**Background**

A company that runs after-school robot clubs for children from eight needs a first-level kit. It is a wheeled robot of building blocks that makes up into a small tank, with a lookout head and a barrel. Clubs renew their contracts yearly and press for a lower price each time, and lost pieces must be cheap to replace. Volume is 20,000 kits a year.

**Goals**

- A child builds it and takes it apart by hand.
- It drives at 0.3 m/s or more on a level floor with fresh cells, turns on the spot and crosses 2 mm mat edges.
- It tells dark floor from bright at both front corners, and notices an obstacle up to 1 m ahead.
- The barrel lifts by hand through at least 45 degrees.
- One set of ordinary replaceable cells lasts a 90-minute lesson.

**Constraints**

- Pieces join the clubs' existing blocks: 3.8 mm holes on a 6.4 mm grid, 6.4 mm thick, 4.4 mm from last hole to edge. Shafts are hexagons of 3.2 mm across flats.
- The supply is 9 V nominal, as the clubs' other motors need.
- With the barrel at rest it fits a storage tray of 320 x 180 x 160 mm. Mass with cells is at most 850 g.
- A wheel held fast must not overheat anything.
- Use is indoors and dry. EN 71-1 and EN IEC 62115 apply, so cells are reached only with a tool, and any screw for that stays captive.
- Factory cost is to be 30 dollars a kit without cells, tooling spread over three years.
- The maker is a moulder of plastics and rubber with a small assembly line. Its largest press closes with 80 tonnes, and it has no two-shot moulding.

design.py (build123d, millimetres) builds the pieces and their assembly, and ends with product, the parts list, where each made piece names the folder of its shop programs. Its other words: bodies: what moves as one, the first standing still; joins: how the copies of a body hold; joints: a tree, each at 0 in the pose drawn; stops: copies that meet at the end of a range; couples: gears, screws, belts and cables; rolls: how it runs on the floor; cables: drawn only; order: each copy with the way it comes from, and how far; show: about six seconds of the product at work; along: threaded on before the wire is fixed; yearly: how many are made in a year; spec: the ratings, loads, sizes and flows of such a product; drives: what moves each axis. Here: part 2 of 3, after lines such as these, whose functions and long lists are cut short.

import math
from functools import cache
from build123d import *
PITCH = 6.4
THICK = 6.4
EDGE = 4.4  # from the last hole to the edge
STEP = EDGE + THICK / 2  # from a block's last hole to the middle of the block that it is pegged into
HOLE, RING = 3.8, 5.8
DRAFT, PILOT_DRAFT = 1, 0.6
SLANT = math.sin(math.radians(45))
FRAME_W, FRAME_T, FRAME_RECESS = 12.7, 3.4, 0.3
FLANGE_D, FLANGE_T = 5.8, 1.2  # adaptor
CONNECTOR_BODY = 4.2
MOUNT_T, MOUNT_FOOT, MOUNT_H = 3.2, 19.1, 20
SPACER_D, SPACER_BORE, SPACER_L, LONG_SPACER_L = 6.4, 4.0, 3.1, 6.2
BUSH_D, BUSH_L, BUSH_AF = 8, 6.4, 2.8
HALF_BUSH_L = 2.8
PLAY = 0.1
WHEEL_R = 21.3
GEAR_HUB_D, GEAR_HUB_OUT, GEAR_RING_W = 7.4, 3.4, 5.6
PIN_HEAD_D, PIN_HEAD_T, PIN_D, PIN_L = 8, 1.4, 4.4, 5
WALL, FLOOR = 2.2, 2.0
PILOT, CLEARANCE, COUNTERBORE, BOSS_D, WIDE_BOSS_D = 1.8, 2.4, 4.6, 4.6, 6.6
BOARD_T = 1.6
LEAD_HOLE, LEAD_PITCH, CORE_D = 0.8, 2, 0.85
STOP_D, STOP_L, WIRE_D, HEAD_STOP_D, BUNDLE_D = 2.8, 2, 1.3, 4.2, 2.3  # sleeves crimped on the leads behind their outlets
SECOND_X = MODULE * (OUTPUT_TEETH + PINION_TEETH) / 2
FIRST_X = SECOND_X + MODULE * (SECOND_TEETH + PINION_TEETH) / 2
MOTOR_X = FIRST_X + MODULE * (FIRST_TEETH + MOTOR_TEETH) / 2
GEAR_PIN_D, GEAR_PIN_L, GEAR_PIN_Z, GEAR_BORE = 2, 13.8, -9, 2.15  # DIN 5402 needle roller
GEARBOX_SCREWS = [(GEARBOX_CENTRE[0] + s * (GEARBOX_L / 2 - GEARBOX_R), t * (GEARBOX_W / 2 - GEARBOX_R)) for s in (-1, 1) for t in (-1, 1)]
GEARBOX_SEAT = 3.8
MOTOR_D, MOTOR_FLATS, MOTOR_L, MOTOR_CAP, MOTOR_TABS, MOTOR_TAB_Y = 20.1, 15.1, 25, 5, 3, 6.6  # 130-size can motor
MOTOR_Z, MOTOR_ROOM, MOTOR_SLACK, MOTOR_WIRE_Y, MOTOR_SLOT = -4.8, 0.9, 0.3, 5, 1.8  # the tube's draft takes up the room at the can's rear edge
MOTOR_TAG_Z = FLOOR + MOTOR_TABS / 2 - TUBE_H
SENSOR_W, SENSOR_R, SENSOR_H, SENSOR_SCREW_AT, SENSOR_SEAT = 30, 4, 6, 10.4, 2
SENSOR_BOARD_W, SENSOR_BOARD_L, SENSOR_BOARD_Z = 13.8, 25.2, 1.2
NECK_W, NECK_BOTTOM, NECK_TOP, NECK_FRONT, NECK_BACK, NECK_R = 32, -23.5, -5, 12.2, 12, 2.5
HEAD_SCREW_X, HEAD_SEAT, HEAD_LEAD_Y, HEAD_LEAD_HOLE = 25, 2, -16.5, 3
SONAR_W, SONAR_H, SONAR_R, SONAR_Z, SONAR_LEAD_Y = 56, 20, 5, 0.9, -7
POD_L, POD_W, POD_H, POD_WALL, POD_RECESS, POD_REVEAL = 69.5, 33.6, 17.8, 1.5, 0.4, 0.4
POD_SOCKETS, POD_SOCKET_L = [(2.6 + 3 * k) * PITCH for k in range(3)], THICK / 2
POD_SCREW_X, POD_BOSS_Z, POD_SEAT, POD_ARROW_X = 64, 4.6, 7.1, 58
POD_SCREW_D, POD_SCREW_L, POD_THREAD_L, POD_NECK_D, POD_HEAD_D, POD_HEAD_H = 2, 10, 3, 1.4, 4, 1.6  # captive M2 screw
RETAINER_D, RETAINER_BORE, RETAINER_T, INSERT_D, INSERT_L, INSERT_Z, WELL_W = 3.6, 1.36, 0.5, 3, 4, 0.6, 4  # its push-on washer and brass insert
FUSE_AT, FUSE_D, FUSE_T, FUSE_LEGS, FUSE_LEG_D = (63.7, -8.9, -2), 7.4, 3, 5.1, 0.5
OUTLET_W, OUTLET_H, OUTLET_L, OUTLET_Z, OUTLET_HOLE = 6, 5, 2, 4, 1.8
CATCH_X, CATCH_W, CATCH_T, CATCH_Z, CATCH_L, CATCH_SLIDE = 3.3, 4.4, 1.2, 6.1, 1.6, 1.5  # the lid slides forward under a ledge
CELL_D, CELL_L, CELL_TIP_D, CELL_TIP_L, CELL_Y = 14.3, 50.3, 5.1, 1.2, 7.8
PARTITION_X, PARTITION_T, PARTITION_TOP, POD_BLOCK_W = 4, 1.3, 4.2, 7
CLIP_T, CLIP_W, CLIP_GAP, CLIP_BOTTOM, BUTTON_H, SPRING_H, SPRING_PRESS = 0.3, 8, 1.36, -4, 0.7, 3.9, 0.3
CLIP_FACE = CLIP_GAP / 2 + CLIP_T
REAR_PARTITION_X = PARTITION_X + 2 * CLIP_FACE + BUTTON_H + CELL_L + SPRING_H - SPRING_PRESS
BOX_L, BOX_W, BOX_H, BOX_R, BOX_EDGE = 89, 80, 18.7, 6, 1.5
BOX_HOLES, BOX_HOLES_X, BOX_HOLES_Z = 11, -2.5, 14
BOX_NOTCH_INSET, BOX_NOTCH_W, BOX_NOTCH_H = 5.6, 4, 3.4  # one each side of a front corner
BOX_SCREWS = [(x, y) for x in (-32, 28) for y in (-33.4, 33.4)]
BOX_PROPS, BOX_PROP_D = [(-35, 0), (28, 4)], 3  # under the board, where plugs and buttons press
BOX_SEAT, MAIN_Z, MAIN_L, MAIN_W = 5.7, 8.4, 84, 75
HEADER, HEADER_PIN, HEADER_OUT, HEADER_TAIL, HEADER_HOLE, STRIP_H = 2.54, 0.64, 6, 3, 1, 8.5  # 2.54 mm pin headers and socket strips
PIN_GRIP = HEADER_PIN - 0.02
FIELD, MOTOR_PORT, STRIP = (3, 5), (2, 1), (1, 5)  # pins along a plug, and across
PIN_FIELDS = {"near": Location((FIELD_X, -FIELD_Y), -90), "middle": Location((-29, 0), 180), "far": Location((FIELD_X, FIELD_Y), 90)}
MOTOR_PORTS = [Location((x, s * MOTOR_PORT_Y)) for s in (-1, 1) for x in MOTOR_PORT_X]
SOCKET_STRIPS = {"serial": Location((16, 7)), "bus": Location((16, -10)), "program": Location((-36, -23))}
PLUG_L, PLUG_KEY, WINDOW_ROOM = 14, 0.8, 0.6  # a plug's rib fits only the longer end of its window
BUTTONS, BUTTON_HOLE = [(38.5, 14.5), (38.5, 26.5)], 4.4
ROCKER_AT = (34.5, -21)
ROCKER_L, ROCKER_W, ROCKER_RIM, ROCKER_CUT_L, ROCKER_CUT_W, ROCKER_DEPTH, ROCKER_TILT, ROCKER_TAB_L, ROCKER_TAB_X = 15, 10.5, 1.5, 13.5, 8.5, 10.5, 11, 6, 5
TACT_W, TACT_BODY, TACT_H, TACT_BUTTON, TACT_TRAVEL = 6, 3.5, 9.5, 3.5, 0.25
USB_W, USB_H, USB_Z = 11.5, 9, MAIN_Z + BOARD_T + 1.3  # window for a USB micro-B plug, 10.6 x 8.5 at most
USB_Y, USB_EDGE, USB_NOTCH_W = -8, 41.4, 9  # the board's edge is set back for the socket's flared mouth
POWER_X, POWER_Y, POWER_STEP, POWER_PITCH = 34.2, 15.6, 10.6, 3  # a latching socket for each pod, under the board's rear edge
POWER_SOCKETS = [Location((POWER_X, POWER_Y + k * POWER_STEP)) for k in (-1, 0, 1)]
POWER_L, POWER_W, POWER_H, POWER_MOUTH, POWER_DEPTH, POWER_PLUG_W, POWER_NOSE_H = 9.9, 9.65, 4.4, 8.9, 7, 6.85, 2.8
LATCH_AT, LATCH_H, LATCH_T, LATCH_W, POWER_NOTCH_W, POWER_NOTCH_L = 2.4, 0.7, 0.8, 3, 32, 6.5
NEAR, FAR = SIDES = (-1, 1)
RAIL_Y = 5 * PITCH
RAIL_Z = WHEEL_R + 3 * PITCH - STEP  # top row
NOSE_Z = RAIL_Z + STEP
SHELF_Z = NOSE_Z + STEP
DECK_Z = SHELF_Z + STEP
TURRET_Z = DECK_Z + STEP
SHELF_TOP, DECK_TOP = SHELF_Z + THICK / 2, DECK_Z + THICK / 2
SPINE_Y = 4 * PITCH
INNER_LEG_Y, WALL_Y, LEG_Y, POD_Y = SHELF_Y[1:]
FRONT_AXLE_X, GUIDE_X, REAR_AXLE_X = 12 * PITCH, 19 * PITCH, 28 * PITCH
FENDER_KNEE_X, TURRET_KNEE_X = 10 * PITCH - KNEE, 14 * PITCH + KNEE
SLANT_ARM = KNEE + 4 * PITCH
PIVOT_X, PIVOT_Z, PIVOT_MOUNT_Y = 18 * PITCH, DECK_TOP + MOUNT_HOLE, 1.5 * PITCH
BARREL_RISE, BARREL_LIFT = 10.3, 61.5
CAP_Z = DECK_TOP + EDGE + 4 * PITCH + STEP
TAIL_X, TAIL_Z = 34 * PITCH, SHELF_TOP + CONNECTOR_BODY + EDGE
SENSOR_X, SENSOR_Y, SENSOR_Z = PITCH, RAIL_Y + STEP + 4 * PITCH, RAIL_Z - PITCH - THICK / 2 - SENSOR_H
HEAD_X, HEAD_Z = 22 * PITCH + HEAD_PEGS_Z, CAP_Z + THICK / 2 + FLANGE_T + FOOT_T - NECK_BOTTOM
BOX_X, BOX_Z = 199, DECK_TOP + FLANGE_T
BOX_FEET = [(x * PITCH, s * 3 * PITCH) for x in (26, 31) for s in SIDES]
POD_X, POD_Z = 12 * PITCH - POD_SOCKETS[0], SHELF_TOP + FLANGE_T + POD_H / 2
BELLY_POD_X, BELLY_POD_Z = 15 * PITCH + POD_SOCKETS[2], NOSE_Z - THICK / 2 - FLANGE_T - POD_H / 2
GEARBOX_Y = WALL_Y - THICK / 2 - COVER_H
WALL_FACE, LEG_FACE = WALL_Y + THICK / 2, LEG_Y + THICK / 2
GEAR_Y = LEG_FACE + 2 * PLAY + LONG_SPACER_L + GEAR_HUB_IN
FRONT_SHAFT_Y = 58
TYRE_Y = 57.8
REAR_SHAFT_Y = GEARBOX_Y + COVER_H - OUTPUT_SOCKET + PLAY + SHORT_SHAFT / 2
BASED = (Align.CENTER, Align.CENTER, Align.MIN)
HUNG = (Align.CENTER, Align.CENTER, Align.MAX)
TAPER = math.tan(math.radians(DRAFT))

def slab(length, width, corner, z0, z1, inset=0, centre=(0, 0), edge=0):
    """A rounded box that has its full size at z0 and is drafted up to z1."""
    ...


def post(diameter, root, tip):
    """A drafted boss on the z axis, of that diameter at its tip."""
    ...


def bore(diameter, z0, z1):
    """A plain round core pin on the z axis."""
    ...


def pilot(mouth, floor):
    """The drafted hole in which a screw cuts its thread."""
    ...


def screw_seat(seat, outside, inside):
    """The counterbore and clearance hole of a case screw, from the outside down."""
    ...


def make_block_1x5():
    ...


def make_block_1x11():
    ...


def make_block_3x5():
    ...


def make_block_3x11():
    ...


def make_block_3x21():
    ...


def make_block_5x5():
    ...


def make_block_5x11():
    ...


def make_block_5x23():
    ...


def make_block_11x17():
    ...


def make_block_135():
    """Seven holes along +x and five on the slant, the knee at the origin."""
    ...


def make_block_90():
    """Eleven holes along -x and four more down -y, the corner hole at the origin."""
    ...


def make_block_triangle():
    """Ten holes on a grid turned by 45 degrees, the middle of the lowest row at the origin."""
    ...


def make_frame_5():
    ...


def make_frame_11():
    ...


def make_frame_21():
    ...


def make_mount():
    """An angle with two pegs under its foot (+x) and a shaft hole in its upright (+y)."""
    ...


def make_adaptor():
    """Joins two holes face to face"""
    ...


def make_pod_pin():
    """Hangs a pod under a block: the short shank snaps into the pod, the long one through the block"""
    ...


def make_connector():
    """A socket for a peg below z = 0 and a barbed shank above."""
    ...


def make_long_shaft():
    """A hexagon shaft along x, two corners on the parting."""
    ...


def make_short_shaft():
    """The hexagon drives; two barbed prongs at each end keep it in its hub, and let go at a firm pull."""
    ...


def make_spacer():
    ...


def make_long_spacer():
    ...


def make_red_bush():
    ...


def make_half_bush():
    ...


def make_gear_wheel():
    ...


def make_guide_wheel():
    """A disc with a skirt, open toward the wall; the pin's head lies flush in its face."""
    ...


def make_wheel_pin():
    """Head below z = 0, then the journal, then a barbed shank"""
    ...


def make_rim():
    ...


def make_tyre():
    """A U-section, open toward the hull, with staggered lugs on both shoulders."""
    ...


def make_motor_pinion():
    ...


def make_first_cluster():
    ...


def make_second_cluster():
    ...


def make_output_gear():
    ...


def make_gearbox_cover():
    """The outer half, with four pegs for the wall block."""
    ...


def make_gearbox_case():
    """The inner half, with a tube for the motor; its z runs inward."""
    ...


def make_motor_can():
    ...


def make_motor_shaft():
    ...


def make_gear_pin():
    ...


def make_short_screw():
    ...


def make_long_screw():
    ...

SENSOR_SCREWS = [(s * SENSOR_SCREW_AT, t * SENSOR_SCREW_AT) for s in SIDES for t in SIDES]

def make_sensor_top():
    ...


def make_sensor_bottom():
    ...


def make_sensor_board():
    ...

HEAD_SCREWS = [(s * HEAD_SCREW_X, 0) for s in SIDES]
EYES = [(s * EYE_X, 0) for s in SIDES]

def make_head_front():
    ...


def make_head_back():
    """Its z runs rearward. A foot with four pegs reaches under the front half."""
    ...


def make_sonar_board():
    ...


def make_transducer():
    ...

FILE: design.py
# Battery pod

def pod_skin(inset=0, start=0, end=POD_L):
    with BuildPart() as part:
        with BuildSketch(Plane.YZ.offset(start)):
            SlotOverall(POD_W - 2 * inset, POD_H - 2 * inset)
        extrude(amount=end - start)
    return part.part


def pod_half(side):
    """Half of the oval tube, its ends drafted from the seam."""
    with BuildPart() as part:
        add(pod_skin())
        add(pod_skin(POD_WALL), mode=Mode.SUBTRACT)
        with BuildSketch(Plane.XZ):
            Polygon((0, 0), (POD_L, 0), (POD_L - POD_H * TAPER, side * POD_H), (POD_H * TAPER, side * POD_H), align=None)
        extrude(amount=POD_W, both=True, mode=Mode.INTERSECT)
    return part.part


def pod_wall(x, thickness, top):
    """A cross wall of that thickness at its top."""
    root = thickness / 2 + (top + POD_H / 2) * TAPER / 2
    with BuildPart() as part:
        with BuildSketch(Plane.XZ):
            Polygon((x - root, -POD_H / 2), (x + root, -POD_H / 2), (x + thickness / 2, top), (x - thickness / 2, top), align=None)
        extrude(amount=POD_W, both=True)
        add(pod_skin(POD_WALL), mode=Mode.INTERSECT)
        with BuildSketch(Plane.YZ):  # room for the lid
            SlotOverall(POD_W, POD_H)
            SlotOverall(POD_W - 2 * (POD_WALL + PLAY), POD_H - 2 * (POD_WALL + PLAY), mode=Mode.SUBTRACT)
            Rectangle(POD_W, POD_H, align=(Align.CENTER, Align.MIN), mode=Mode.INTERSECT)
        extrude(amount=POD_L, mode=Mode.SUBTRACT)
    return part.part


def catch_window():
    """The room under the ledge, open through the floor; it also vents the cells."""
    with BuildPart() as part:
        with BuildSketch(Plane.XY.offset(-POD_H / 2 - 1)):
            with Locations((CATCH_X, 0)):
                Rectangle(2 * (CATCH_X - POD_WALL), CATCH_W + 2)
        extrude(amount=CATCH_Z + POD_H / 2 + 1, taper=DRAFT)
    return part.part


OUTLETS = [(s * CELL_Y, OUTLET_Z) for s in SIDES]
POD_END = POD_RECESS + POD_WALL / 2


def make_pod_base():
    floor = -POD_H / 2
    with BuildPart() as part:
        add(pod_half(-1))
        for x in (POD_END, POD_L - POD_END):
            add(pod_wall(x, POD_WALL, POD_H / 2))
        for x in (PARTITION_X, REAR_PARTITION_X):
            add(pod_wall(x, PARTITION_T, PARTITION_TOP))
        with Locations((POD_END, 0, CATCH_Z)):
            Box(CATCH_X - POD_END, CATCH_W, CATCH_T, align=(Align.MIN, Align.CENTER, Align.MIN))
        add(catch_window(), mode=Mode.SUBTRACT)
        with BuildSketch(Plane.YZ.offset(REAR_PARTITION_X)):  # a block between partition and end wall takes the insert
            with Locations((0, floor + 1)):
                Trapezoid(POD_BLOCK_W, POD_BOSS_Z - floor - 1, 90 - DRAFT / 2, align=(Align.CENTER, Align.MIN))
        extrude(amount=POD_L - POD_END - REAR_PARTITION_X)
        with Locations((POD_L - POD_END, 0, POD_BOSS_Z - 2 * PLAY)):  # the lid's boss slides through here
            Box(2 * POD_WALL, WIDE_BOSS_D + 0.6, POD_H, align=BASED, mode=Mode.SUBTRACT)
        with BuildSketch(Plane.XY.offset(INSERT_Z)):  # the loosened screw hangs in this well while the lid slides
            SlotCenterPoint((POD_SCREW_X + CATCH_SLIDE / 2, 0), (POD_SCREW_X, 0), WELL_W)
        extrude(amount=POD_BOSS_Z, taper=-DRAFT, mode=Mode.SUBTRACT)
        with Locations((POD_SCREW_X, 0)):
            add(bore(INSERT_D, INSERT_Z, INSERT_Z - INSERT_L - 1), mode=Mode.SUBTRACT)
            add(post(INSERT_D - 0.4, INSERT_Z, floor + POD_WALL), mode=Mode.SUBTRACT)
        with Locations(*[(x, 0) for x in POD_SOCKETS]):
            add(post(RING + 0.1, floor + 1, floor + POD_SOCKET_L))
            Hole(HOLE / 2)
        with BuildSketch(Plane.YZ.offset(POD_L - POD_END)) as lugs:
            with Locations(*OUTLETS):
                RectangleRounded(OUTLET_W, OUTLET_H, 1.5)
        extrude(lugs.sketch, POD_WALL / 2 + OUTLET_L)
        with BuildSketch(Plane.YZ.offset(POD_L - 2)):
            with Locations(*OUTLETS):
                Circle(OUTLET_HOLE / 2)
        extrude(amount=2 * OUTLET_L + 1, mode=Mode.SUBTRACT)
    return part.part


def make_pod_lid():
    top = POD_H / 2
    with BuildPart() as part:
        add(pod_half(1))
        with GridLocations(1, POD_W, 1, 2):  # a groove marks the seam
            Box(POD_L, 2 * POD_REVEAL, 2 * POD_REVEAL, align=(Align.MIN, Align.CENTER, Align.CENTER), mode=Mode.SUBTRACT)
        with Locations((POD_SCREW_X, 0)):
            add(post(WIDE_BOSS_D, top - 1, POD_BOSS_Z))
            add(screw_seat(POD_SEAT, top, POD_BOSS_Z), mode=Mode.SUBTRACT)
        with BuildSketch(Plane.XZ):  # the hook that holds the front end down
            toe, heel, sole = CATCH_X - CATCH_T, CATCH_X + 0.3, CATCH_Z - 0.15 - CATCH_T
            Polygon((toe, sole), (heel + CATCH_L, sole), (heel + CATCH_L, top - 1), (heel, top - 1), (heel, sole + CATCH_T), (toe + 0.4, sole + CATCH_T), (toe, sole + CATCH_T - 0.3), align=None)
        extrude(amount=CATCH_W / 2, both=True)
        with BuildSketch(Plane.XY.offset(top)):
            with Locations((POD_ARROW_X, 0)):
                Polygon((1, 0), (-2, 3.5), (-3, 3.5), (0, 0), (-3, -3.5), (-2, -3.5), align=None)  # thumb grip
        extrude(amount=-0.3, mode=Mode.SUBTRACT)
    return part.part


def make_pod_screw():
    """Its neck runs free in the lid; the washer on the neck lets the thread clear the insert, and no more."""
    head, neck, r, start = POD_HEAD_D / 2, POD_NECK_D / 2, POD_SCREW_D / 2, POD_THREAD_L - POD_SCREW_L
    with BuildPart() as part:
        with BuildSketch(Plane.XZ):
            Polygon((0, -POD_SCREW_L), (r, -POD_SCREW_L), (r, start), (neck, start), (neck, 0), (head, 0), (head, 1), (1.3, POD_HEAD_H), (0, POD_HEAD_H), align=None)
        revolve(axis=Axis.Z)
        with BuildSketch(Plane.XY.offset(POD_HEAD_H)):
            Rectangle(2, 0.5)
            Rectangle(0.5, 2)
        extrude(amount=-1, mode=Mode.SUBTRACT)
    return part.part


def make_retainer():
    with BuildPart() as part:
        Cylinder(RETAINER_D / 2, RETAINER_T, align=BASED)
        Hole(RETAINER_BORE / 2)
    return part.part


def make_insert():
    with BuildPart() as part:
        Cylinder(INSERT_D / 2, INSERT_L, align=HUNG)
        Hole(POD_SCREW_D / 2)
    return part.part


def make_pod_fuse():
    """A disc square to x. One leg is bent to the plus contact, the other to the red lead."""
    x, y, z = FUSE_AT
    leg_y, rise = FUSE_LEGS / 2, OUTLET_Z - z
    with BuildPart() as part:
        Cylinder(FUSE_D / 2, FUSE_T, rotation=(0, 90, 0))
        fillet(part.edges().filter_by(GeomType.CIRCLE), 1)
        for foot, end in (((0, -leg_y), (REAR_PARTITION_X + CLIP_FACE - x, -leg_y)), ((0, leg_y), (0, -CELL_Y - y - FUSE_LEG_D))):
            with BuildLine():
                FilletPolyline((*foot, 0), (*foot, rise), (*end, rise), radius=1.5 * FUSE_LEG_D)
            with BuildSketch():
                with Locations(foot):
                    Circle(FUSE_LEG_D / 2)
            sweep()
    return part.part


def make_cell():
    r, shoulder = CELL_D / 2, CELL_L - CELL_TIP_L
    with BuildPart() as part:
        with BuildSketch(Plane.XZ):
            Polygon((0, 0), (r - 0.4, 0), (r, 0.5), (r, shoulder - 0.5), (r - 0.4, shoulder), (CELL_TIP_D / 2, shoulder), (CELL_TIP_D / 2, CELL_L), (0, CELL_L), align=None)
        revolve(axis=Axis.Z)
    return part.part


def contact(width, springs=(), buttons=()):
    """A clip that straddles a partition, with springs or domes toward +x."""
    with BuildPart() as part:
        with Locations((0, 0, CLIP_BOTTOM)):
            Box(2 * CLIP_FACE, width, PARTITION_TOP + CLIP_T - CLIP_BOTTOM, align=BASED)
            Box(CLIP_GAP, width, PARTITION_TOP - CLIP_BOTTOM, align=BASED, mode=Mode.SUBTRACT)
        for y in springs:
            with Locations(Location((CLIP_FACE, y, 0), (0, 90, 0))):
                Cone(3.4, 2, SPRING_H, align=BASED)
                Cone(2.9, 1.5, SPRING_H, align=BASED, mode=Mode.SUBTRACT)
        for y in buttons:
            with Locations(Location((CLIP_FACE, y, 0), (0, 90, 0))):
                Cone(2.5, 1.8, BUTTON_H, align=BASED)
    return part.part


def make_bridge_contact():
    return contact(2 * CELL_Y + CLIP_W, springs=[-CELL_Y], buttons=[CELL_Y])


def make_minus_contact():
    return contact(CLIP_W, springs=[0])


def make_plus_contact():
    return contact(CLIP_W, buttons=[0])


def sleeve(outside, inside):
    with BuildPart() as part:
        Cylinder(outside / 2, STOP_L, align=BASED)
        Hole(inside / 2)
    return part.part


def make_lead_stop():
    return sleeve(STOP_D, WIRE_D)


def make_head_lead_stop():
    return sleeve(HEAD_STOP_D, BUNDLE_D)


# Controller

def box_skin(inset=0):
    return slab(BOX_L, BOX_W, BOX_R, 0, BOX_H - inset, inset, edge=BOX_EDGE if inset < 1 else 0)


def box_notches():
    """Open to the rim: a pair at each front corner, and one at the rear for the pods' plugs."""
    with BuildPart() as part:
        for side in SIDES:
            add(slab(3 * WALL, BOX_NOTCH_W, 1, -1, BOX_NOTCH_H, centre=(-BOX_L / 2, side * (BOX_W / 2 - BOX_NOTCH_INSET))))
            add(slab(BOX_NOTCH_W, 3 * WALL, 1, -1, BOX_NOTCH_H, centre=(BOX_NOTCH_INSET - BOX_L / 2, side * BOX_W / 2)))
        add(slab(2 * POWER_NOTCH_L, POWER_NOTCH_W, 1, -1, MAIN_Z + PLAY, centre=(BOX_L / 2, POWER_Y)))
    return part.part


def box_side_holes(side):
    with BuildPart() as part:
        with BuildSketch(Plane.XZ.offset(-side * BOX_W / 2)):
            with Locations((BOX_HOLES_X, BOX_HOLES_Z)):
                with GridLocations(PITCH, 1, BOX_HOLES, 1):
                    Circle(HOLE / 2)
        extrude(amount=FLOOR + 0.5, both=True)
    return part.part


def usb_window():
    with BuildPart() as part:
        with BuildSketch(Plane.YZ.offset(BOX_L / 2)):
            with Locations((USB_Y, USB_Z)):
                RectangleRounded(USB_W, USB_H, 1.5)
        extrude(amount=FLOOR + 0.5, both=True)
    return part.part


def make_controller_lid():
    with BuildPart() as part:
        add(box_skin())
        add(box_skin(FLOOR), mode=Mode.SUBTRACT)
        with Locations(*BOX_SCREWS):
            add(post(BOSS_D - 0.2, BOX_H - 1, MAIN_Z + BOARD_T))
            add(pilot(MAIN_Z + BOARD_T, BOX_H - FLOOR), mode=Mode.SUBTRACT)
        with BuildSketch(Plane.XY.offset(BOX_H)):
            for places, (along, across), key in ((PIN_FIELDS.values(), FIELD, PLUG_KEY), (MOTOR_PORTS, MOTOR_PORT, PLUG_KEY), (SOCKET_STRIPS.values(), STRIP, 0)):
                with Locations(*[place * Pos(key / 2, 0) for place in places]):
                    Rectangle(along * HEADER + WINDOW_ROOM + key, across * HEADER + WINDOW_ROOM)
            with Locations(*BUTTONS):
                Circle(BUTTON_HOLE / 2)
            with Locations(ROCKER_AT):
                Rectangle(ROCKER_CUT_W, ROCKER_CUT_L)
        extrude(amount=-FLOOR, mode=Mode.SUBTRACT)
        add([box_side_holes(NEAR), box_side_holes(FAR), usb_window(), box_notches()], mode=Mode.SUBTRACT)
    return part.part


def make_controller_base():
    """A plate that lies inside the lid's rim, with pillars under the board and a notch for the plugs' latches"""
    with BuildPart() as part:
        add(slab(BOX_L, BOX_W, BOX_R, 0, FLOOR, FLOOR + PLAY))
        with Locations(*BOX_SCREWS):
            add(post(WIDE_BOSS_D, 1, MAIN_Z))
            add(post(COUNTERBORE, -1, BOX_SEAT), mode=Mode.SUBTRACT)
            Hole(CLEARANCE / 2)
        with Locations(*BOX_PROPS):
            add(post(BOX_PROP_D, 1, MAIN_Z))
        with Locations(*[(x - BOX_X, y) for x, y in BOX_FEET]):
            add(post(WIDE_BOSS_D, 1, THICK / 2))
            Hole(HOLE / 2)
        with BuildSketch():
            with Locations((BOX_L / 2, POWER_Y)):
                RectangleRounded(2 * POWER_NOTCH_L, POWER_NOTCH_W, 1.5)
        extrude(amount=FLOOR, mode=Mode.SUBTRACT)
    return part.part


def pin_places(along, across, place=Location(), pitch=HEADER):
    """Plug by plug, each ending at its keyed end."""
    return [tuple((place * Pos((i - (along - 1) / 2) * pitch, (j - (across - 1) / 2) * pitch)).position)[:2] for j in range(across) for i in range(along)]


def power_pins(place=Location()):
    """Plus, then minus."""
    return pin_places(1, 2, place, POWER_PITCH)


def make_main_board():
    with BuildPart() as part:
        with BuildSketch():
            RectangleRounded(MAIN_L, MAIN_W, BOX_R - FLOOR)
            with Locations(ROCKER_AT):
                RectangleRounded(ROCKER_CUT_W + 1, ROCKER_CUT_L + 1, 1, mode=Mode.SUBTRACT)
            with Locations((USB_EDGE, USB_Y)):
                RectangleRounded(2, USB_NOTCH_W, 0.5, align=(Align.MIN, Align.CENTER), mode=Mode.SUBTRACT)
            with Locations(*BOX_SCREWS):
                Circle(CLEARANCE / 2, mode=Mode.SUBTRACT)
            for places, pins in ((PIN_FIELDS.values(), FIELD), (MOTOR_PORTS, MOTOR_PORT), (SOCKET_STRIPS.values(), STRIP)):
                with Locations(*[pin for place in places for pin in pin_places(*pins, place)]):
                    Circle(HEADER_HOLE / 2, mode=Mode.SUBTRACT)
            with Locations(*[pin for place in POWER_SOCKETS for pin in power_pins(place)]):
                Circle(HEADER_HOLE / 2, mode=Mode.SUBTRACT)
        extrude(amount=BOARD_T)
    return part.part


def header_pins(along, across):
    with BuildPart() as part:
        with Locations(*[(x, y, -HEADER_TAIL) for x, y in pin_places(along, across)]):
            Box(HEADER_PIN, HEADER_PIN, HEADER_TAIL + HEADER + HEADER_OUT, align=BASED)
    return part.part


def header_bar(along, across):
    with BuildPart() as part:
        Box(along * HEADER, across * HEADER, HEADER, align=BASED)
        with Locations(*pin_places(along, across)):
            Box(PIN_GRIP, PIN_GRIP, HEADER, align=BASED, mode=Mode.SUBTRACT)
    return part.part


def make_field_pins():
    return header_pins(*FIELD)


def make_field_bar():
    return header_bar(*FIELD)


def make_motor_port_pins():
    return header_pins(*MOTOR_PORT)


def make_motor_port_bar():
    return header_bar(*MOTOR_PORT)


def make_socket_strip():
    with BuildPart() as part:
        Box(HEADER, STRIP[1] * HEADER, STRIP_H, align=BASED)
        with Locations(*pin_places(*STRIP)):
            Box(0.25, 0.6, HEADER_TAIL, align=HUNG)
            with Locations((0, 0, STRIP_H)):
                Box(0.9, 0.9, HEADER_OUT + 0.5, align=HUNG, mode=Mode.SUBTRACT)
    return part.part


def plug(pins):
    """A crimp housing that stands on a header's bar, with the rib that keys it toward +x."""
    with BuildPart() as part:
        Box(pins * HEADER, HEADER, PLUG_L, align=BASED)
        with Locations((pins * HEADER / 2, 0)):
            Box(2 * PLUG_KEY, HEADER / 2, PLUG_L, align=BASED)
        with Locations(*pin_places(pins, 1)):
            Box(PIN_GRIP, PIN_GRIP, HEADER_OUT + 0.5, align=BASED, mode=Mode.SUBTRACT)
    return part.part


def make_plug_2():
    return plug(2)


def make_plug_3():
    return plug(3)


def power_nose(grow=0):
    """What enters a pod's socket; two bevelled corners key it."""
    with BuildPart() as part:
        with BuildSketch(Plane.YZ.offset(POWER_MOUTH)) as section:
            with Locations((0, -POWER_H / 2)):
                Rectangle(POWER_PLUG_W + grow, POWER_NOSE_H + grow)
            chamfer(section.vertices().group_by(Axis.Y)[-1], 0.8)
        extrude(amount=-POWER_DEPTH - grow)
    return part.part


def make_power_socket():
    """Hangs under the board, its pins at the origin, its mouth toward +x."""
    with BuildPart() as part:
        with Locations((POWER_MOUTH - POWER_L / 2, 0)):
            Box(POWER_L, POWER_W, POWER_H, align=HUNG)
        add(power_nose(PLAY), mode=Mode.SUBTRACT)
        with BuildSketch(Plane.XZ):  # the ramp for the latch
            with Locations((POWER_MOUTH - LATCH_AT, -POWER_H)):
                Polygon((0, 0), (0, -LATCH_H), (0.4, -LATCH_H), (LATCH_AT - 0.4, 0), align=None)
        extrude(amount=LATCH_W / 4, both=True)
        with Locations(*power_pins()):
            Box(HEADER_PIN, HEADER_PIN, HEADER_TAIL, align=BASED)
    return part.part


def make_power_plug():
    """Lies as in its socket. A thumb on the latch's tail lifts the hook."""
    length, hook, arm = PLUG_L - POWER_DEPTH, -LATCH_AT - PLAY, -LATCH_H - PLAY
    with BuildPart() as part:
        add(power_nose())
        with Locations((POWER_MOUTH + length / 2, 0)):
            Box(length, POWER_PLUG_W, POWER_H, align=HUNG)
        with BuildSketch(Plane.XZ):
            with Locations((POWER_MOUTH, -POWER_H)):
                Polygon((hook - 1.6, arm - LATCH_T), (length, arm - LATCH_T), (length, arm), (length / 2 + LATCH_T, arm), (length / 2 + LATCH_T, 0), (length / 2, 0),
                        (length / 2, arm), (hook, arm), (hook, -PLAY), (hook - 0.5, -PLAY), (hook - 1.6, arm), align=None)
        extrude(amount=LATCH_W / 2, both=True)
    return part.part


def make_switch_housing():
    with BuildPart() as part:
        Box(ROCKER_L, ROCKER_W, ROCKER_RIM, align=BASED)
        fillet(part.edges().filter_by(Axis.Z), 1)
        chamfer(part.faces().sort_by(Axis.Z)[-1].edges(), 0.5)
        Box(ROCKER_CUT_L - 0.3, ROCKER_CUT_W - 0.3, ROCKER_DEPTH, align=HUNG)
        with BuildSketch(Plane.XZ):  # snap wedges
            end = ROCKER_CUT_L / 2 - 0.2
            Polygon((end, -FLOOR), (end + 0.65, -FLOOR - 0.1), (end, -0.65 * ROCKER_DEPTH), align=None)
            mirror(about=Plane.YZ)
        extrude(amount=0.22 * ROCKER_CUT_W, both=True)
        with Locations((0, 0, -4)):
            Box(ROCKER_CUT_L - 2.3, ROCKER_CUT_W - 1.7, ROCKER_L, align=BASED, mode=Mode.SUBTRACT)
        with Locations(Location((0, 0, ROCKER_RIM / 2), (90, 0, 0))):
            Cylinder(0.65, ROCKER_CUT_W - 0.8, mode=Mode.SUBTRACT)
        with Locations((0, 0, -ROCKER_DEPTH), (ROCKER_TAB_X, 0, -ROCKER_DEPTH)):
            Box(0.8, 2.8, ROCKER_TAB_L, align=HUNG)
    return part.part


def make_switch_rocker():
    """Lies level about its pivot."""
    r, rise = ROCKER_CUT_L / 2 - 1.3, math.tan(math.radians(ROCKER_TILT))
    crease = ROCKER_RIM / 2 + 1.3
    with BuildPart() as part:
        with BuildSketch(Plane.XZ):
            Circle(r)
            Polygon((0, crease), (r, crease + r * rise), (r, -2), (-r, -2), (-r, crease + r * rise), align=None, mode=Mode.INTERSECT)
        extrude(amount=ROCKER_CUT_W / 2 - 1, both=True)
        with Locations(Location((0, 0, 0), (90, 0, 0))):
            Cylinder(0.6, ROCKER_CUT_W - 0.9)
    return part.part


def make_button_body():
    with BuildPart() as part:
        Box(TACT_W, TACT_W, TACT_BODY, align=BASED)
        add(bore(TACT_BUTTON + 0.2, TACT_BODY - 0.8 - TACT_TRAVEL, TACT_BODY), mode=Mode.SUBTRACT)
        with GridLocations(4.5, 7.4, 2, 2):
            Box(0.7, 1.6, 0.3, align=BASED)
    return part.part


def make_button():
    with BuildPart() as part:
        add(bore(TACT_BUTTON, TACT_BODY - 0.8, TACT_H))
        chamfer(part.edges().group_by(Axis.Z)[-1], 0.4)
    return part.part


# Places

AFT, FORE, RIGHT, LEFT, UP, DOWN = (1, 0, 0), (-1, 0, 0), (0, 1, 0), (0, -1, 0), (0, 0, 1), (0, 0, -1)


def at(origin, x_way=AFT, y_way=RIGHT):
    return Location(Plane(origin, x_dir=x_way, z_dir=Vector(x_way).cross(Vector(y_way))))


def outward(side):
    return (0, side, 0)


def on_axle(x, y, z, side):
    """The piece's z along the axle, outward."""
    return Location(Plane((x, side * y, z), x_dir=AFT, z_dir=outward(side)))


def shaft_at(x, y, z):
    return at((x, y, z), RIGHT, FORE)


def flipped(z=0):
    return Location((0, 0, z), (180, 0, 0))


BARREL = Location((PIVOT_X, 0, PIVOT_Z), (0, BARREL_RISE, 0))
GEARBOXES = [on_axle(REAR_AXLE_X, GEARBOX_Y, WHEEL_R, s) for s in SIDES]
SENSORS = [Location((SENSOR_X, s * SENSOR_Y, SENSOR_Z), (0, 0, 90 + 90 * s)) for s in SIDES]
HEAD = at((HEAD_X, 0, HEAD_Z), LEFT, UP)
HEAD_REAR = at((HEAD_X, 0, HEAD_Z), RIGHT, UP)
PODS = [*(Location((POD_X, s * POD_Y, POD_Z)) for s in SIDES), at((BELLY_POD_X, 0, BELLY_POD_Z), FORE, RIGHT)]
BOX = Location((BOX_X, 0, BOX_Z))
SWITCH = BOX * Location((*ROCKER_AT, BOX_H), (0, 0, -90))

FENDER_X, FENDER_Z = FENDER_KNEE_X - (SLANT_ARM + STEP) * SLANT, NOSE_Z - (SLANT_ARM - STEP) * SLANT
BRIDGE_X, BRIDGE_Z = TURRET_KNEE_X + (SLANT_ARM + STEP) * SLANT, TURRET_Z + (SLANT_ARM + STEP) * SLANT
ON_FRAME = EDGE + FRAME_T / 2
ON_BOARD, UNDER_BOARD = BOX * Pos(Z=MAIN_Z + BOARD_T), BOX * Pos(Z=MAIN_Z)
MOTOR_PLUGS = {side: ON_BOARD * port * Pos(Z=HEADER) for side, port in zip(("right", "left"), MOTOR_PORTS[2:])}
SENSOR_PLUGS = {name: ON_BOARD * PIN_FIELDS["far"] * Pos(0, k * HEADER, HEADER) for name, k in (("head", 2), ("right", 0), ("left", -2))}
POWER_PLUGS = {pod: UNDER_BOARD * socket for pod, socket in zip(("left", "belly", "right"), POWER_SOCKETS)}


if __name__ == "__main__":
    block_1x5, block_1x11, block_3x5, block_3x11, block_3x21 = make_block_1x5(), make_block_1x11(), make_block_3x5(), make_block_3x11(), make_block_3x21()
    block_5x5, block_5x11, block_5x23, block_11x17 = make_block_5x5(), make_block_5x11(), make_block_5x23(), make_block_11x17()
    block_135, block_90, block_triangle = make_block_135(), make_block_90(), make_block_triangle()
    frame_5, frame_11, frame_21, mount, adaptor, connector = make_frame_5(), make_frame_11(), make_frame_21(), make_mount(), make_adaptor(), make_connector()
    long_shaft, short_shaft, short_spacer, long_spacer, red_bush = make_long_shaft(), make_short_shaft(), make_spacer(), make_long_spacer(), make_red_bush()
    gear_wheel, guide_wheel, wheel_pin, rim, tyre = make_gear_wheel(), make_guide_wheel(), make_wheel_pin(), make_rim(), make_tyre()
    gearbox_cover, gearbox_case, motor_can, motor_shaft, gear_pin = make_gearbox_cover(), make_gearbox_case(), make_motor_can(), make_motor_shaft(), make_gear_pin()
    motor_pinion, first_cluster, second_cluster, output_gear = make_motor_pinion(), make_first_cluster(), make_second_cluster(), make_output_gear()
    sensor_top, sensor_bottom, sensor_board, transducer = make_sensor_top(), make_sensor_bottom(), make_sensor_board(), make_transducer()
    pod_base, pod_lid, cell = make_pod_base(), make_pod_lid(), make_cell()
    bridge_contact, minus_contact, plus_contact = make_bridge_contact(), make_minus_contact(), make_plus_contact()
    pod_pin, pod_screw, retainer, insert, pod_fuse = make_pod_pin(), make_pod_screw(), make_retainer(), make_insert(), make_pod_fuse()
    field_bar, field_pins, motor_port_bar, motor_port_pins = make_field_bar(), make_field_pins(), make_motor_port_bar(), make_motor_port_pins()
    socket_strip, power_socket, power_plug, plug_2, plug_3 = make_socket_strip(), make_power_socket(), make_power_plug(), make_plug_2(), make_plug_3()
    button_body, button, short_screw, long_screw = make_button_body(), make_button(), make_short_screw(), make_long_screw()
    lead_stop, half_bush = make_lead_stop(), make_half_bush()
    assembly = Compound(children=[
        *[at((0, s * RAIL_Y, RAIL_Z - 2 * PITCH), AFT, UP) * block_3x21 for s in SIDES],  # Block 3x21
        *[at((k * PITCH, RAIL_Y, NOSE_Z), LEFT, AFT) * block_3x11 for k in (1, 5)],  # Black block 3x11
        *[at((0, s * (RAIL_Y + STEP), RAIL_Z - PITCH), outward(s), AFT) * block_3x5 for s in SIDES],  # Black block 3x5
        *[at((FENDER_X, s * WALL_Y, FENDER_Z), (SLANT, 0, SLANT), outward(s)) * block_3x5 for s in SIDES],  # Black block 3x5
        at((21 * PITCH, 2 * PITCH, CAP_Z), LEFT, AFT) * block_3x5,  # Black block 3x5-5
        *[at((FRONT_AXLE_X + 2 * PITCH, s * LEG_Y, NOSE_Z), DOWN, FORE) * block_3x5 for s in SIDES],  # Block 3x5
        *[at((FRONT_AXLE_X + PITCH, s * INNER_LEG_Y, NOSE_Z), DOWN, FORE) * block_3x5 for s in SIDES],  # Block 3x5
        *[at((GUIDE_X, s * WALL_Y, WHEEL_R - PITCH), AFT, UP) * block_5x11 for s in SIDES],  # Block 5x11
        at((19 * PITCH, RAIL_Y, NOSE_Z), LEFT, FORE) * block_5x11,  # Block 5x11-3
        at((32 * PITCH, RAIL_Y, DECK_Z), LEFT, FORE) * block_5x11,  # Block 5x11-4
        *[at((10 * PITCH, s * POD_Y, SHELF_Z), AFT, outward(-s)) * block_5x23 for s in SIDES],  # Block 5x23
        at((26 * PITCH, RAIL_Y, DECK_Z), FORE, LEFT) * block_11x17,  # Block 11x17-1
        *[at((k * PITCH, 2 * PITCH, TURRET_Z), LEFT, UP) * block_5x5 for k in (21, 23)],  # Block 5x5
        *[at((13 * PITCH, s * SPINE_Y, SHELF_Z), AFT, UP) * block_1x11 for s in SIDES],  # Block 1x11
        *[at((35 * PITCH, s * SPINE_Y, SHELF_Z), FORE, UP) * block_1x11 for s in SIDES],  # Block 1x11
        at((BRIDGE_X, -RAIL_Y, BRIDGE_Z), RIGHT, (SLANT, 0, -SLANT)) * block_1x11,  # Block 1x11-5
        BARREL * at((-10 * PITCH, 0, 0), AFT, UP) * block_1x11,  # Block 1x11-6
        BARREL * at((-20 * PITCH, 0, 0), AFT, UP) * block_1x5,  # Block 1x5-1
        at((10 * PITCH, -2 * PITCH, TURRET_Z), RIGHT, UP) * block_1x5,  # Black block 1x5-1
        *[at((FENDER_KNEE_X, s * y, NOSE_Z), AFT, DOWN) * block_135 for y in (WALL_Y, POD_Y) for s in SIDES],  # Block 135
        *[at((TURRET_KNEE_X, s * RAIL_Y, TURRET_Z), FORE, UP) * block_135 for s in SIDES],  # Block 135
        *[at((TAIL_X, s * LEG_Y, TAIL_Z), AFT, UP) * block_90 for s in SIDES],  # Block 90
        *[at((20 * PITCH, s * RAIL_Y, TURRET_Z), AFT, UP) * block_triangle for s in SIDES],  # Triangle block
        *[at((8 * PITCH, s * RAIL_Y, TURRET_Z + ON_FRAME)) * frame_5 for s in SIDES],  # Frame 5
        *[at((-ON_FRAME, -RAIL_Y, RAIL_Z - k * PITCH), RIGHT, UP) * frame_11 for k in (0, 2)],  # Frame 11
        *[at((TAIL_X, s * LEG_Y, TAIL_Z + ON_FRAME), FORE, LEFT) * frame_11 for s in SIDES],  # Frame 11
        *[BARREL * Pos(-20 * PITCH, 0, s * ON_FRAME) * frame_21 for s in SIDES],  # Frame 21
        *[at((23 * PITCH, s * WALL_FACE, SHELF_TOP - THICK), outward(s), DOWN) * mount for s in SIDES],  # Angle mount
        *[at((PIVOT_X, s * PIVOT_MOUNT_Y, DECK_TOP), outward(s), UP) * mount for s in SIDES],  # Angle mount
        *[at((TAIL_X - k * PITCH, s * LEG_Y, SHELF_TOP), AFT, LEFT) * connector for k in (9, 5) for s in SIDES],  # Connector
        BARREL * at((-20 * PITCH - EDGE - CONNECTOR_BODY, 0, 0), RIGHT, DOWN) * connector,  # Connector-5
        *[pod * Pos(POD_SOCKETS[k], 0, -(POD_H + FLANGE_T) / 2) * adaptor for pod in PODS[:2] for k in (0, 2)],  # Adaptor
        *[PODS[2] * Pos(x, 0, -(POD_H + FLANGE_T) / 2) * pod_pin for x in POD_SOCKETS[1:]],  # Pod pin
        *[Pos(x, y, DECK_TOP + FLANGE_T / 2) * adaptor for x, y in BOX_FEET],  # Adaptor
        *[shaft_at(FRONT_AXLE_X, s * FRONT_SHAFT_Y, WHEEL_R) * long_shaft for s in SIDES],  # Long shaft
        shaft_at(PIVOT_X, 0, PIVOT_Z) * long_shaft,  # Long shaft-3
        *[shaft_at(REAR_AXLE_X, s * REAR_SHAFT_Y, WHEEL_R) * short_shaft for s in SIDES],  # Short shaft
        *[on_axle(FRONT_AXLE_X, LEG_FACE - THICK - PLAY - SPACER_L / 2, WHEEL_R, s) * short_spacer for s in SIDES],  # Spacer
        *[on_axle(REAR_AXLE_X, WALL_FACE + PLAY + SPACER_L / 2, WHEEL_R, s) * short_spacer for s in SIDES],  # Spacer
        *[on_axle(FRONT_AXLE_X, LEG_FACE + PLAY + LONG_SPACER_L / 2, WHEEL_R, s) * long_spacer for s in SIDES],  # Long spacer
        *[on_axle(PIVOT_X, (THICK / 2 + PIVOT_MOUNT_Y) / 2, PIVOT_Z, s) * long_spacer for s in SIDES],  # Long spacer
        *[on_axle(FRONT_AXLE_X, GEAR_Y + GEAR_HUB_OUT + BUSH_L / 2, WHEEL_R, s) * red_bush for s in SIDES],  # Red bush
        *[on_axle(FRONT_AXLE_X, LEG_FACE - THICK - 2 * PLAY - SPACER_L - HALF_BUSH_L / 2, WHEEL_R, s) * half_bush for s in SIDES],  # Half bush
        *[on_axle(PIVOT_X, PIVOT_MOUNT_Y + MOUNT_T + BUSH_L / 2, PIVOT_Z, s) * red_bush for s in SIDES],  # Red bush
        *[on_axle(FRONT_AXLE_X, GEAR_Y, WHEEL_R, s) * gear_wheel for s in SIDES],  # Gear wheel
        *[on_axle(GUIDE_X, WALL_FACE + 2 * PLAY, WHEEL_R, s) * guide_wheel for s in SIDES],  # Guide wheel
        *[on_axle(GUIDE_X, WALL_FACE, WHEEL_R, s) * flipped(PIN_L) * wheel_pin for s in SIDES],  # Wheel pin
        *[on_axle(REAR_AXLE_X, TYRE_Y, WHEEL_R, s) * rim for s in SIDES],  # Rim
        *[on_axle(REAR_AXLE_X, TYRE_Y, WHEEL_R, s) * tyre for s in SIDES],  # Tyre
        *[g * gearbox_cover for g in GEARBOXES],  # Gearbox cover
        *[g * flipped() * gearbox_case for g in GEARBOXES],  # Gearbox case
        *[g * Pos(MOTOR_X, 0, MOTOR_Z) * motor_can for g in GEARBOXES],  # Motor can
        *[g * Pos(MOTOR_X, 0, MOTOR_Z) * motor_shaft for g in GEARBOXES],  # Motor shaft
        *[g * Pos(MOTOR_X, 0) * motor_pinion for g in GEARBOXES],  # Motor pinion
        *[g * Pos(FIRST_X, 0) * first_cluster for g in GEARBOXES],  # First cluster
        *[g * Pos(SECOND_X, 0) * second_cluster for g in GEARBOXES],  # Second cluster
        *[g * output_gear for g in GEARBOXES],  # Output gear
        *[g * Pos(x, 0, GEAR_PIN_Z) * gear_pin for g in GEARBOXES for x in (FIRST_X, SECOND_X)],  # Gear pin
        *[g * Pos(x, y, GEARBOX_SEAT) * long_screw for g in GEARBOXES for x, y in GEARBOX_SCREWS],  # Long screw
        *[case * sensor_top for case in SENSORS],  # Sensor top
        *[case * Rot(0, 180, 0) * sensor_bottom for case in SENSORS],  # Sensor bottom
        *[case * Location((0, 0, SENSOR_BOARD_Z), (0, 180, 0)) * sensor_board for case in SENSORS],  # Sensor board
        *[case * Pos(x, y, SENSOR_SEAT) * short_screw for case in SENSORS for x, y in SENSOR_SCREWS],  # Short screw
        HEAD * make_head_front(),  # Head front-1
        HEAD_REAR * make_head_back(),  # Head back-1
        HEAD_REAR * Pos(Z=-SONAR_Z - BOARD_T) * make_sonar_board(),  # Sonar board-1
        *[HEAD * Pos(x, y, SONAR_Z + BOARD_T) * transducer for x, y in EYES],  # Transducer
        *[HEAD_REAR * Pos(x, y, HEAD_SEAT) * long_screw for x, y in HEAD_SCREWS],  # Long screw
        *[pod * pod_base for pod in PODS],  # Pod base
        *[pod * pod_lid for pod in PODS],  # Pod lid
        *[pod * Pos(PARTITION_X, 0) * bridge_contact for pod in PODS],  # Bridge contact
        *[pod * Location((REAR_PARTITION_X, CELL_Y), 180) * minus_contact for pod in PODS],  # Minus contact
        *[pod * Location((REAR_PARTITION_X, -CELL_Y), 180) * plus_contact for pod in PODS],  # Plus contact
        *[pod * Location((PARTITION_X + CLIP_FACE + BUTTON_H + CELL_L, CELL_Y, 0), (0, -90, 0)) * cell for pod in PODS],  # AA cell
        *[pod * Location((REAR_PARTITION_X - CLIP_FACE - BUTTON_H - CELL_L, -CELL_Y, 0), (0, 90, 0)) * cell for pod in PODS],  # AA cell
        *[pod * Pos(*FUSE_AT) * pod_fuse for pod in PODS],  # Pod fuse
        *[pod * Pos(POD_SCREW_X, 0, INSERT_Z) * insert for pod in PODS],  # Insert
        *[pod * Pos(POD_SCREW_X, 0, INSERT_Z) * retainer for pod in PODS],  # Retaining washer
        *[pod * Pos(POD_SCREW_X, 0, POD_SEAT) * pod_screw for pod in PODS],  # Captive screw
        *[pod * Location((POD_L - POD_END - POD_WALL / 2 - PLAY, y, z), (0, -90, 0)) * lead_stop for pod in PODS for y, z in OUTLETS],  # Lead stop
        *[g * Location((MOTOR_X - MOTOR_FLATS / 2 + 0.3, s * MOTOR_WIRE_Y, MOTOR_TAG_Z), (0, 90, 0)) * lead_stop for g in GEARBOXES for s in SIDES],  # Lead stop
        HEAD_REAR * Pos(0, HEAD_LEAD_Y, NECK_BACK - WALL - STOP_L) * make_head_lead_stop(),  # Head lead stop-1
        BOX * make_controller_lid(),  # Controller lid-1
        BOX * make_controller_base(),  # Controller base-1
        UNDER_BOARD * make_main_board(),  # Main board-1
        *[BOX * Pos(x, y) * flipped(BOX_SEAT) * long_screw for x, y in BOX_SCREWS],  # Long screw
        SWITCH * make_switch_housing(),  # Switch housing-1
        SWITCH * Location((0, 0, ROCKER_RIM / 2), (0, ROCKER_TILT, 0)) * make_switch_rocker(),  # Switch rocker-1
        *[ON_BOARD * Pos(x, y) * button_body for x, y in BUTTONS],  # Button body
        *[ON_BOARD * Pos(x, y) * button for x, y in BUTTONS],  # Button
        *[ON_BOARD * place * field_bar for place in PIN_FIELDS.values()],  # Field bar
        *[ON_BOARD * place * field_pins for place in PIN_FIELDS.values()],  # Field pins
        *[ON_BOARD * place * motor_port_bar for place in MOTOR_PORTS],  # Motor port bar
        *[ON_BOARD * place * motor_port_pins for place in MOTOR_PORTS],  # Motor port pins
        *[ON_BOARD * place * socket_strip for place in SOCKET_STRIPS.values()],  # Socket strip
        *[place * power_socket for place in POWER_PLUGS.values()],  # Power socket
        *[place * power_plug for place in POWER_PLUGS.values()],  # Power plug
        *[place * plug_2 for place in MOTOR_PLUGS.values()],  # Two-pin plug
        *[place * plug_3 for place in SENSOR_PLUGS.values()],  # Three-pin plug
    ])


# The product

GREY, BLACK, WHITE, CREAM, ORANGE = "#bfbfbf plastic", "#1c1c1c plastic", "#ececec plastic", "#d8d8cf plastic", "#f9a50f plastic"


def made(folder, finish=GREY, material="ABS"):
    return {"folder": folder, "material": material, "finish": finish}


def bought(name, material, finish, grams, **more):
    return {"bought": name, "material": material, "finish": finish, "grams": grams, **more}


MOTOR = "brushed can motor, 130 size, wound for 9 V, 12500 rpm, 0.67 A at stall, with a 0.25 A thermal protector in its end cap"
ROCKER = "snap-in rocker switch KCD11 with a high rocker, 1-pole, 3 A"
TACT = "tact switch PTS645, surface mount, 9.5 high, 1.6 N"
FIELD_HEADER, PORT_HEADER = (f"tinned pin block, {along} by {across} pins on 2.54 mm, 3 A" for along, across in (FIELD, MOTOR_PORT))
pieces = {
    "Block 1x5": made("block_1x5"), "Black block 1x5": made("block_1x5", BLACK), "Block 1x11": made("block_1x11"),
    "Block 3x5": made("block_3x5"), "Black block 3x5": made("block_3x5", BLACK), "Black block 3x11": made("block_3x11", BLACK),
    "Block 3x21": made("block_3x21"), "Block 5x5": made("block_5x5"), "Block 5x11": made("block_5x11"), "Block 5x23": made("block_5x23"),
    "Block 11x17": made("block_11x17"), "Block 135": made("block_135"), "Block 90": made("block_90"), "Triangle block": made("block_triangle"),
    "Frame 5": made("frame_5", WHITE), "Frame 11": made("frame_11", WHITE), "Frame 21": made("frame_21", WHITE),
    "Angle mount": made("mount"), "Connector": made("connector", WHITE, "acetal (POM)"), "Adaptor": made("adaptor"), "Pod pin": made("pod_pin", GREY, "acetal (POM)"),
    "Long shaft": made("long_shaft", "#9a9a9a plastic", "acetal (POM)"), "Short shaft": made("short_shaft", BLACK, "acetal (POM)"),
    "Spacer": made("spacer", WHITE, "acetal (POM)"), "Long spacer": made("long_spacer", WHITE, "acetal (POM)"),
    "Red bush": made("red_bush", "#e01818 rubber", "silicone"), "Half bush": made("half_bush", "#e01818 rubber", "silicone"),
    "Gear wheel": made("gear_wheel", BLACK), "Guide wheel": made("guide_wheel", WHITE), "Wheel pin": made("wheel_pin", "#9a9a9a plastic", "acetal (POM)"),
    "Rim": made("rim", BLACK), "Tyre": made("tyre", "#a4a4a4 rubber", "rubber NR"),
    "Gearbox cover": made("gearbox_cover"), "Gearbox case": made("gearbox_case"),
    "Motor pinion": made("motor_pinion", WHITE, "acetal (POM)"), "First cluster": made("first_cluster", WHITE, "PA6"),
    "Second cluster": made("second_cluster", WHITE, "acetal (POM)"), "Output gear": made("output_gear", WHITE, "PA6"),
    "Sensor top": made("sensor_top", ORANGE), "Sensor bottom": made("sensor_bottom", CREAM), "Sensor board": made("sensor_board", "green", "FR4"),
    "Head front": made("head_front", CREAM), "Head back": made("head_back", ORANGE), "Sonar board": made("sonar_board", "green", "FR4"),
    "Pod base": made("pod_base", "#8c8e8e plastic"), "Pod lid": made("pod_lid", "#b2bbbe plastic"),
    "Controller lid": made("controller_lid", CREAM), "Controller base": made("controller_base", CREAM), "Main board": made("main_board", "black", "FR4"),
    "Motor can": bought(MOTOR, "steel", "zinc steel", 16), "Motor shaft": bought(MOTOR, "steel", "steel", 0.9),
    "Gear pin": bought("needle roller DIN 5402, 2 x 13.8, hardened", "steel", "steel", 0.34),
    "Short screw": {"bought": "TAPPING 2.2x6.5"}, "Long screw": {"bought": "TAPPING 2.2x9.5"},
    "AA cell": {"bought": "CELL AA", "grams": 23},
    "Bridge contact": bought("clip-on dual AA battery contact, coil spring 7 mm free and dome", "spring steel", "nickel", 1.0, flexible=True),
    "Minus contact": bought("clip-on AA battery contact, coil spring 7 mm free", "spring steel", "nickel", 0.5, flexible=True),
    "Plus contact": bought("clip-on AA battery contact, dome", "spring steel", "nickel", 0.35, flexible=True),
    "Pod fuse": bought("radial resettable fuse, 1.1 A hold, 16 V", "epoxy", "#d9a520 plastic", 0.3),
    "Captive screw": bought("captive pan head screw M2x10, cross recess, 3 mm of thread", "steel", "zinc steel", 0.25,
                            threads=[{"male": True, "d": POD_SCREW_D, "pitch": 0.4, "from": [0, 0, POD_THREAD_L - POD_SCREW_L], "to": [0, 0, -POD_SCREW_L]}]),
    "Retaining washer": bought("push-on nylon retaining washer for an M2 captive screw", "pa66", WHITE, 0.005, flexible=True), "Insert": {"bought": "INSERT M2x4"},
    "Lead stop": bought("crimp stop sleeve for a 1.3 mm lead", "aluminium", "aluminium", 0.03),
    "Head lead stop": bought("crimp stop sleeve for a 2.3 mm lead", "aluminium", "aluminium", 0.05),
    "Transducer": bought("ultrasonic transducer 40 kHz, 16 x 12", "aluminium", "#0c0c0c plastic", 2),
    "Switch housing": bought(ROCKER, "pa66", BLACK, 1.4), "Switch rocker": bought(ROCKER, "pa66", BLACK, 0.5),
    "Button body": bought(TACT, "pa6", BLACK, 0.25), "Button": bought(TACT, "pom", BLACK, 0.09),
    "Field bar": bought(FIELD_HEADER, "pbt", BLACK, 0.29), "Field pins": bought(FIELD_HEADER, "brass", "tin", 0.6),
    "Motor port bar": bought(PORT_HEADER, "pbt", BLACK, 0.04), "Motor port pins": bought(PORT_HEADER, "brass", "tin", 0.08),
    "Socket strip": bought("pin header, female 1x5, 2.54 mm pitch, 8.5 mm high", "pbt", BLACK, 0.45),
    "Two-pin plug": bought("keyed crimp plug 1x2, 2.54 mm pitch, 3 A", "pa66", BLACK, 0.2), "Three-pin plug": bought("keyed crimp plug 1x3, 2.54 mm pitch, 3 A", "pa66", BLACK, 0.3),
    "Power socket": bought("angled board socket, 2 poles, 3 mm pitch, 5 A", "pa66", BLACK, 0.6), "Power plug": bought("latching crimp plug, 2 poles, 3 mm pitch, 5 A", "pa66", BLACK, 0.5),
}


def copies(name, *numbers):
    return [f"{name}-{n}" for n in numbers]


def joined(how, first, *others):
    return [[first, other, how] for other in others]


def put(what, way=None, travel=15):
    return {"put": [what] if isinstance(what, str) else what, **({"from": list(way), "travel": travel} if way else {})}


def group(name, *steps):
    return {"group": name, "steps": list(steps)}


def hinge(name, x, y, z, **more):
    return {"name": name, "type": "hinge", "on": "frame", "moves": name, "at": [x, y, z], "axis": [0, -1, 0], **more}


def lead(diameter, colour, *corners):
    """A lead along straight runs, each corner rounded to three and a half diameters."""
    points = [Vector(c) for c in corners]
    ways = [(b - a).normalized() for a, b in zip(points, points[1:])]
    through = [(points[0], ways[0])]
    for corner, before, after in zip(points[1:], ways, ways[1:]):
        setback = 3.5 * diameter * math.tan(math.radians(before.get_angle(after)) / 2)
        through += [(corner - before * setback, before), (corner + after * setback, after)]
    through.append((points[-1], ways[-1]))
    return {"d": diameter, "finish": f"{colour} plastic", "through": [["frame", [round(v, 2) for v in p], [round(v, 3) for v in w]] for p, w in through]}


def plug_ends(plug, pins):
    """Where the wires enter a plug on the lid, its keyed end last."""
    return [Vector(x, y, plug.position.Z + PLUG_L) for x, y in pin_places(pins, 1, plug)]


def into_plug(end, rise=0):
    return [(end.X, end.Y, end.Z + OVER_PLUG + rise), end]


def into_power_plug(pod, pole, z):
    """Aft past the controller at that height, up, and forward into a pod's plug."""
    end = (POWER_PLUGS[pod] * Pos(POWER_MOUTH + PLUG_L - POWER_DEPTH, (pole - 0.5) * POWER_PITCH, -POWER_H / 2)).position
    return [(end.X + OVER_PLUG, end.Y, z), (end.X + OVER_PLUG, end.Y, end.Z), end]


OVER_PLUG = 5.5  # room for a lead's bend
LEAD_PADS = [k * LEAD_PITCH for k in (-1, 0, 1)]
BUNDLE = [Vector(way) * 0.45 for way in ((1, 1, 1), (1, -1, -1), (-1, 1, -1))]


def loom(plug, starts, corners):
    """Plus, signal and ground: each from its pad, bundled along the corners, and down into the plug."""
    signal, plus, ground = plug_ends(plug, 3)
    return [lead(CORE_D, colour, *start, *(Vector(c) + shift for c in corners), *into_plug(end, shift.Z + shift.Y / 2))
            for colour, start, shift, end in zip(("red", "white", "black"), starts, BUNDLE, (plus, signal, ground))]


def up_far_side(x, z, plug_x):
    """Out under the far spine, up behind the shelf, and forward between controller and rear rail to the height of the plugs."""
    return [(x, RISER_Y, z), (x, RISER_Y, SHELF_TOP + x - RISER_X), (plug_x, RISER_Y, BOX_Z + BOX_H - 2), (plug_x, RISER_Y, ON_BOARD.position.Z + HEADER + PLUG_L + OVER_PLUG)]


bodies = {"frame": []}
joins, joints, couples, drives, modules, cables = [], [], [], [], [], []
RAILS, SPINES, REAR_SPINES = copies("Block 3x21", 1, 2), copies("Block 1x11", 1, 2), copies("Block 1x11", 3, 4)
BELLY, DECK, REAR_DECK = "Block 5x11-3", "Block 11x17-1", "Block 5x11-4"

# Supply: three pods of two AA cells, each with a 1.1 A resettable fuse on its plus contact and two wires to its own latching plug, which fits no other port.
#   The board puts the three in series, 9 V and 1.2 A at most, through another 1.1 A fuse, the rocker and a transistor that blocks reversed cells.
# 9 V rail: only the rocker feeds it, so the rocker stops the drives. Two DRV8833 give each of the four motor ports a bridge of its own, chopped at 0.51 A.
#   Each motor has two wires to a two-pin plug on the lid. The controller reads each bridge's current and cuts a stalled motor; the protector in the motor backs it up.
# 5 V rail: 0.15 A from a low-drop regulator, fed through one diode from the 9 V rail and through a 0.5 A fuse and another diode from USB, which so never reaches the motors.
#   It serves controller, buzzer and ports; each floor sensor and the head have three wires (plus, signal, ground) to a three-pin plug on the lid.
TAG_X = REAR_PARTITION_X + CLIP_FACE
POD_TAGS = [(FUSE_AT[0], -CELL_Y - FUSE_LEG_D), (TAG_X, CELL_Y)]  # plus from the fuse, minus from its contact
POD_TAG_Z, BELLY_TAG_Z, SHELF_RUN_Z, HULL_RUN_Z, CROSS_Z = POD_Z + OUTLET_Z, BELLY_POD_Z - OUTLET_Z, SHELF_TOP + 3.2, 49, 38.5
RISER_X, RISER_Y = 212, 42.5
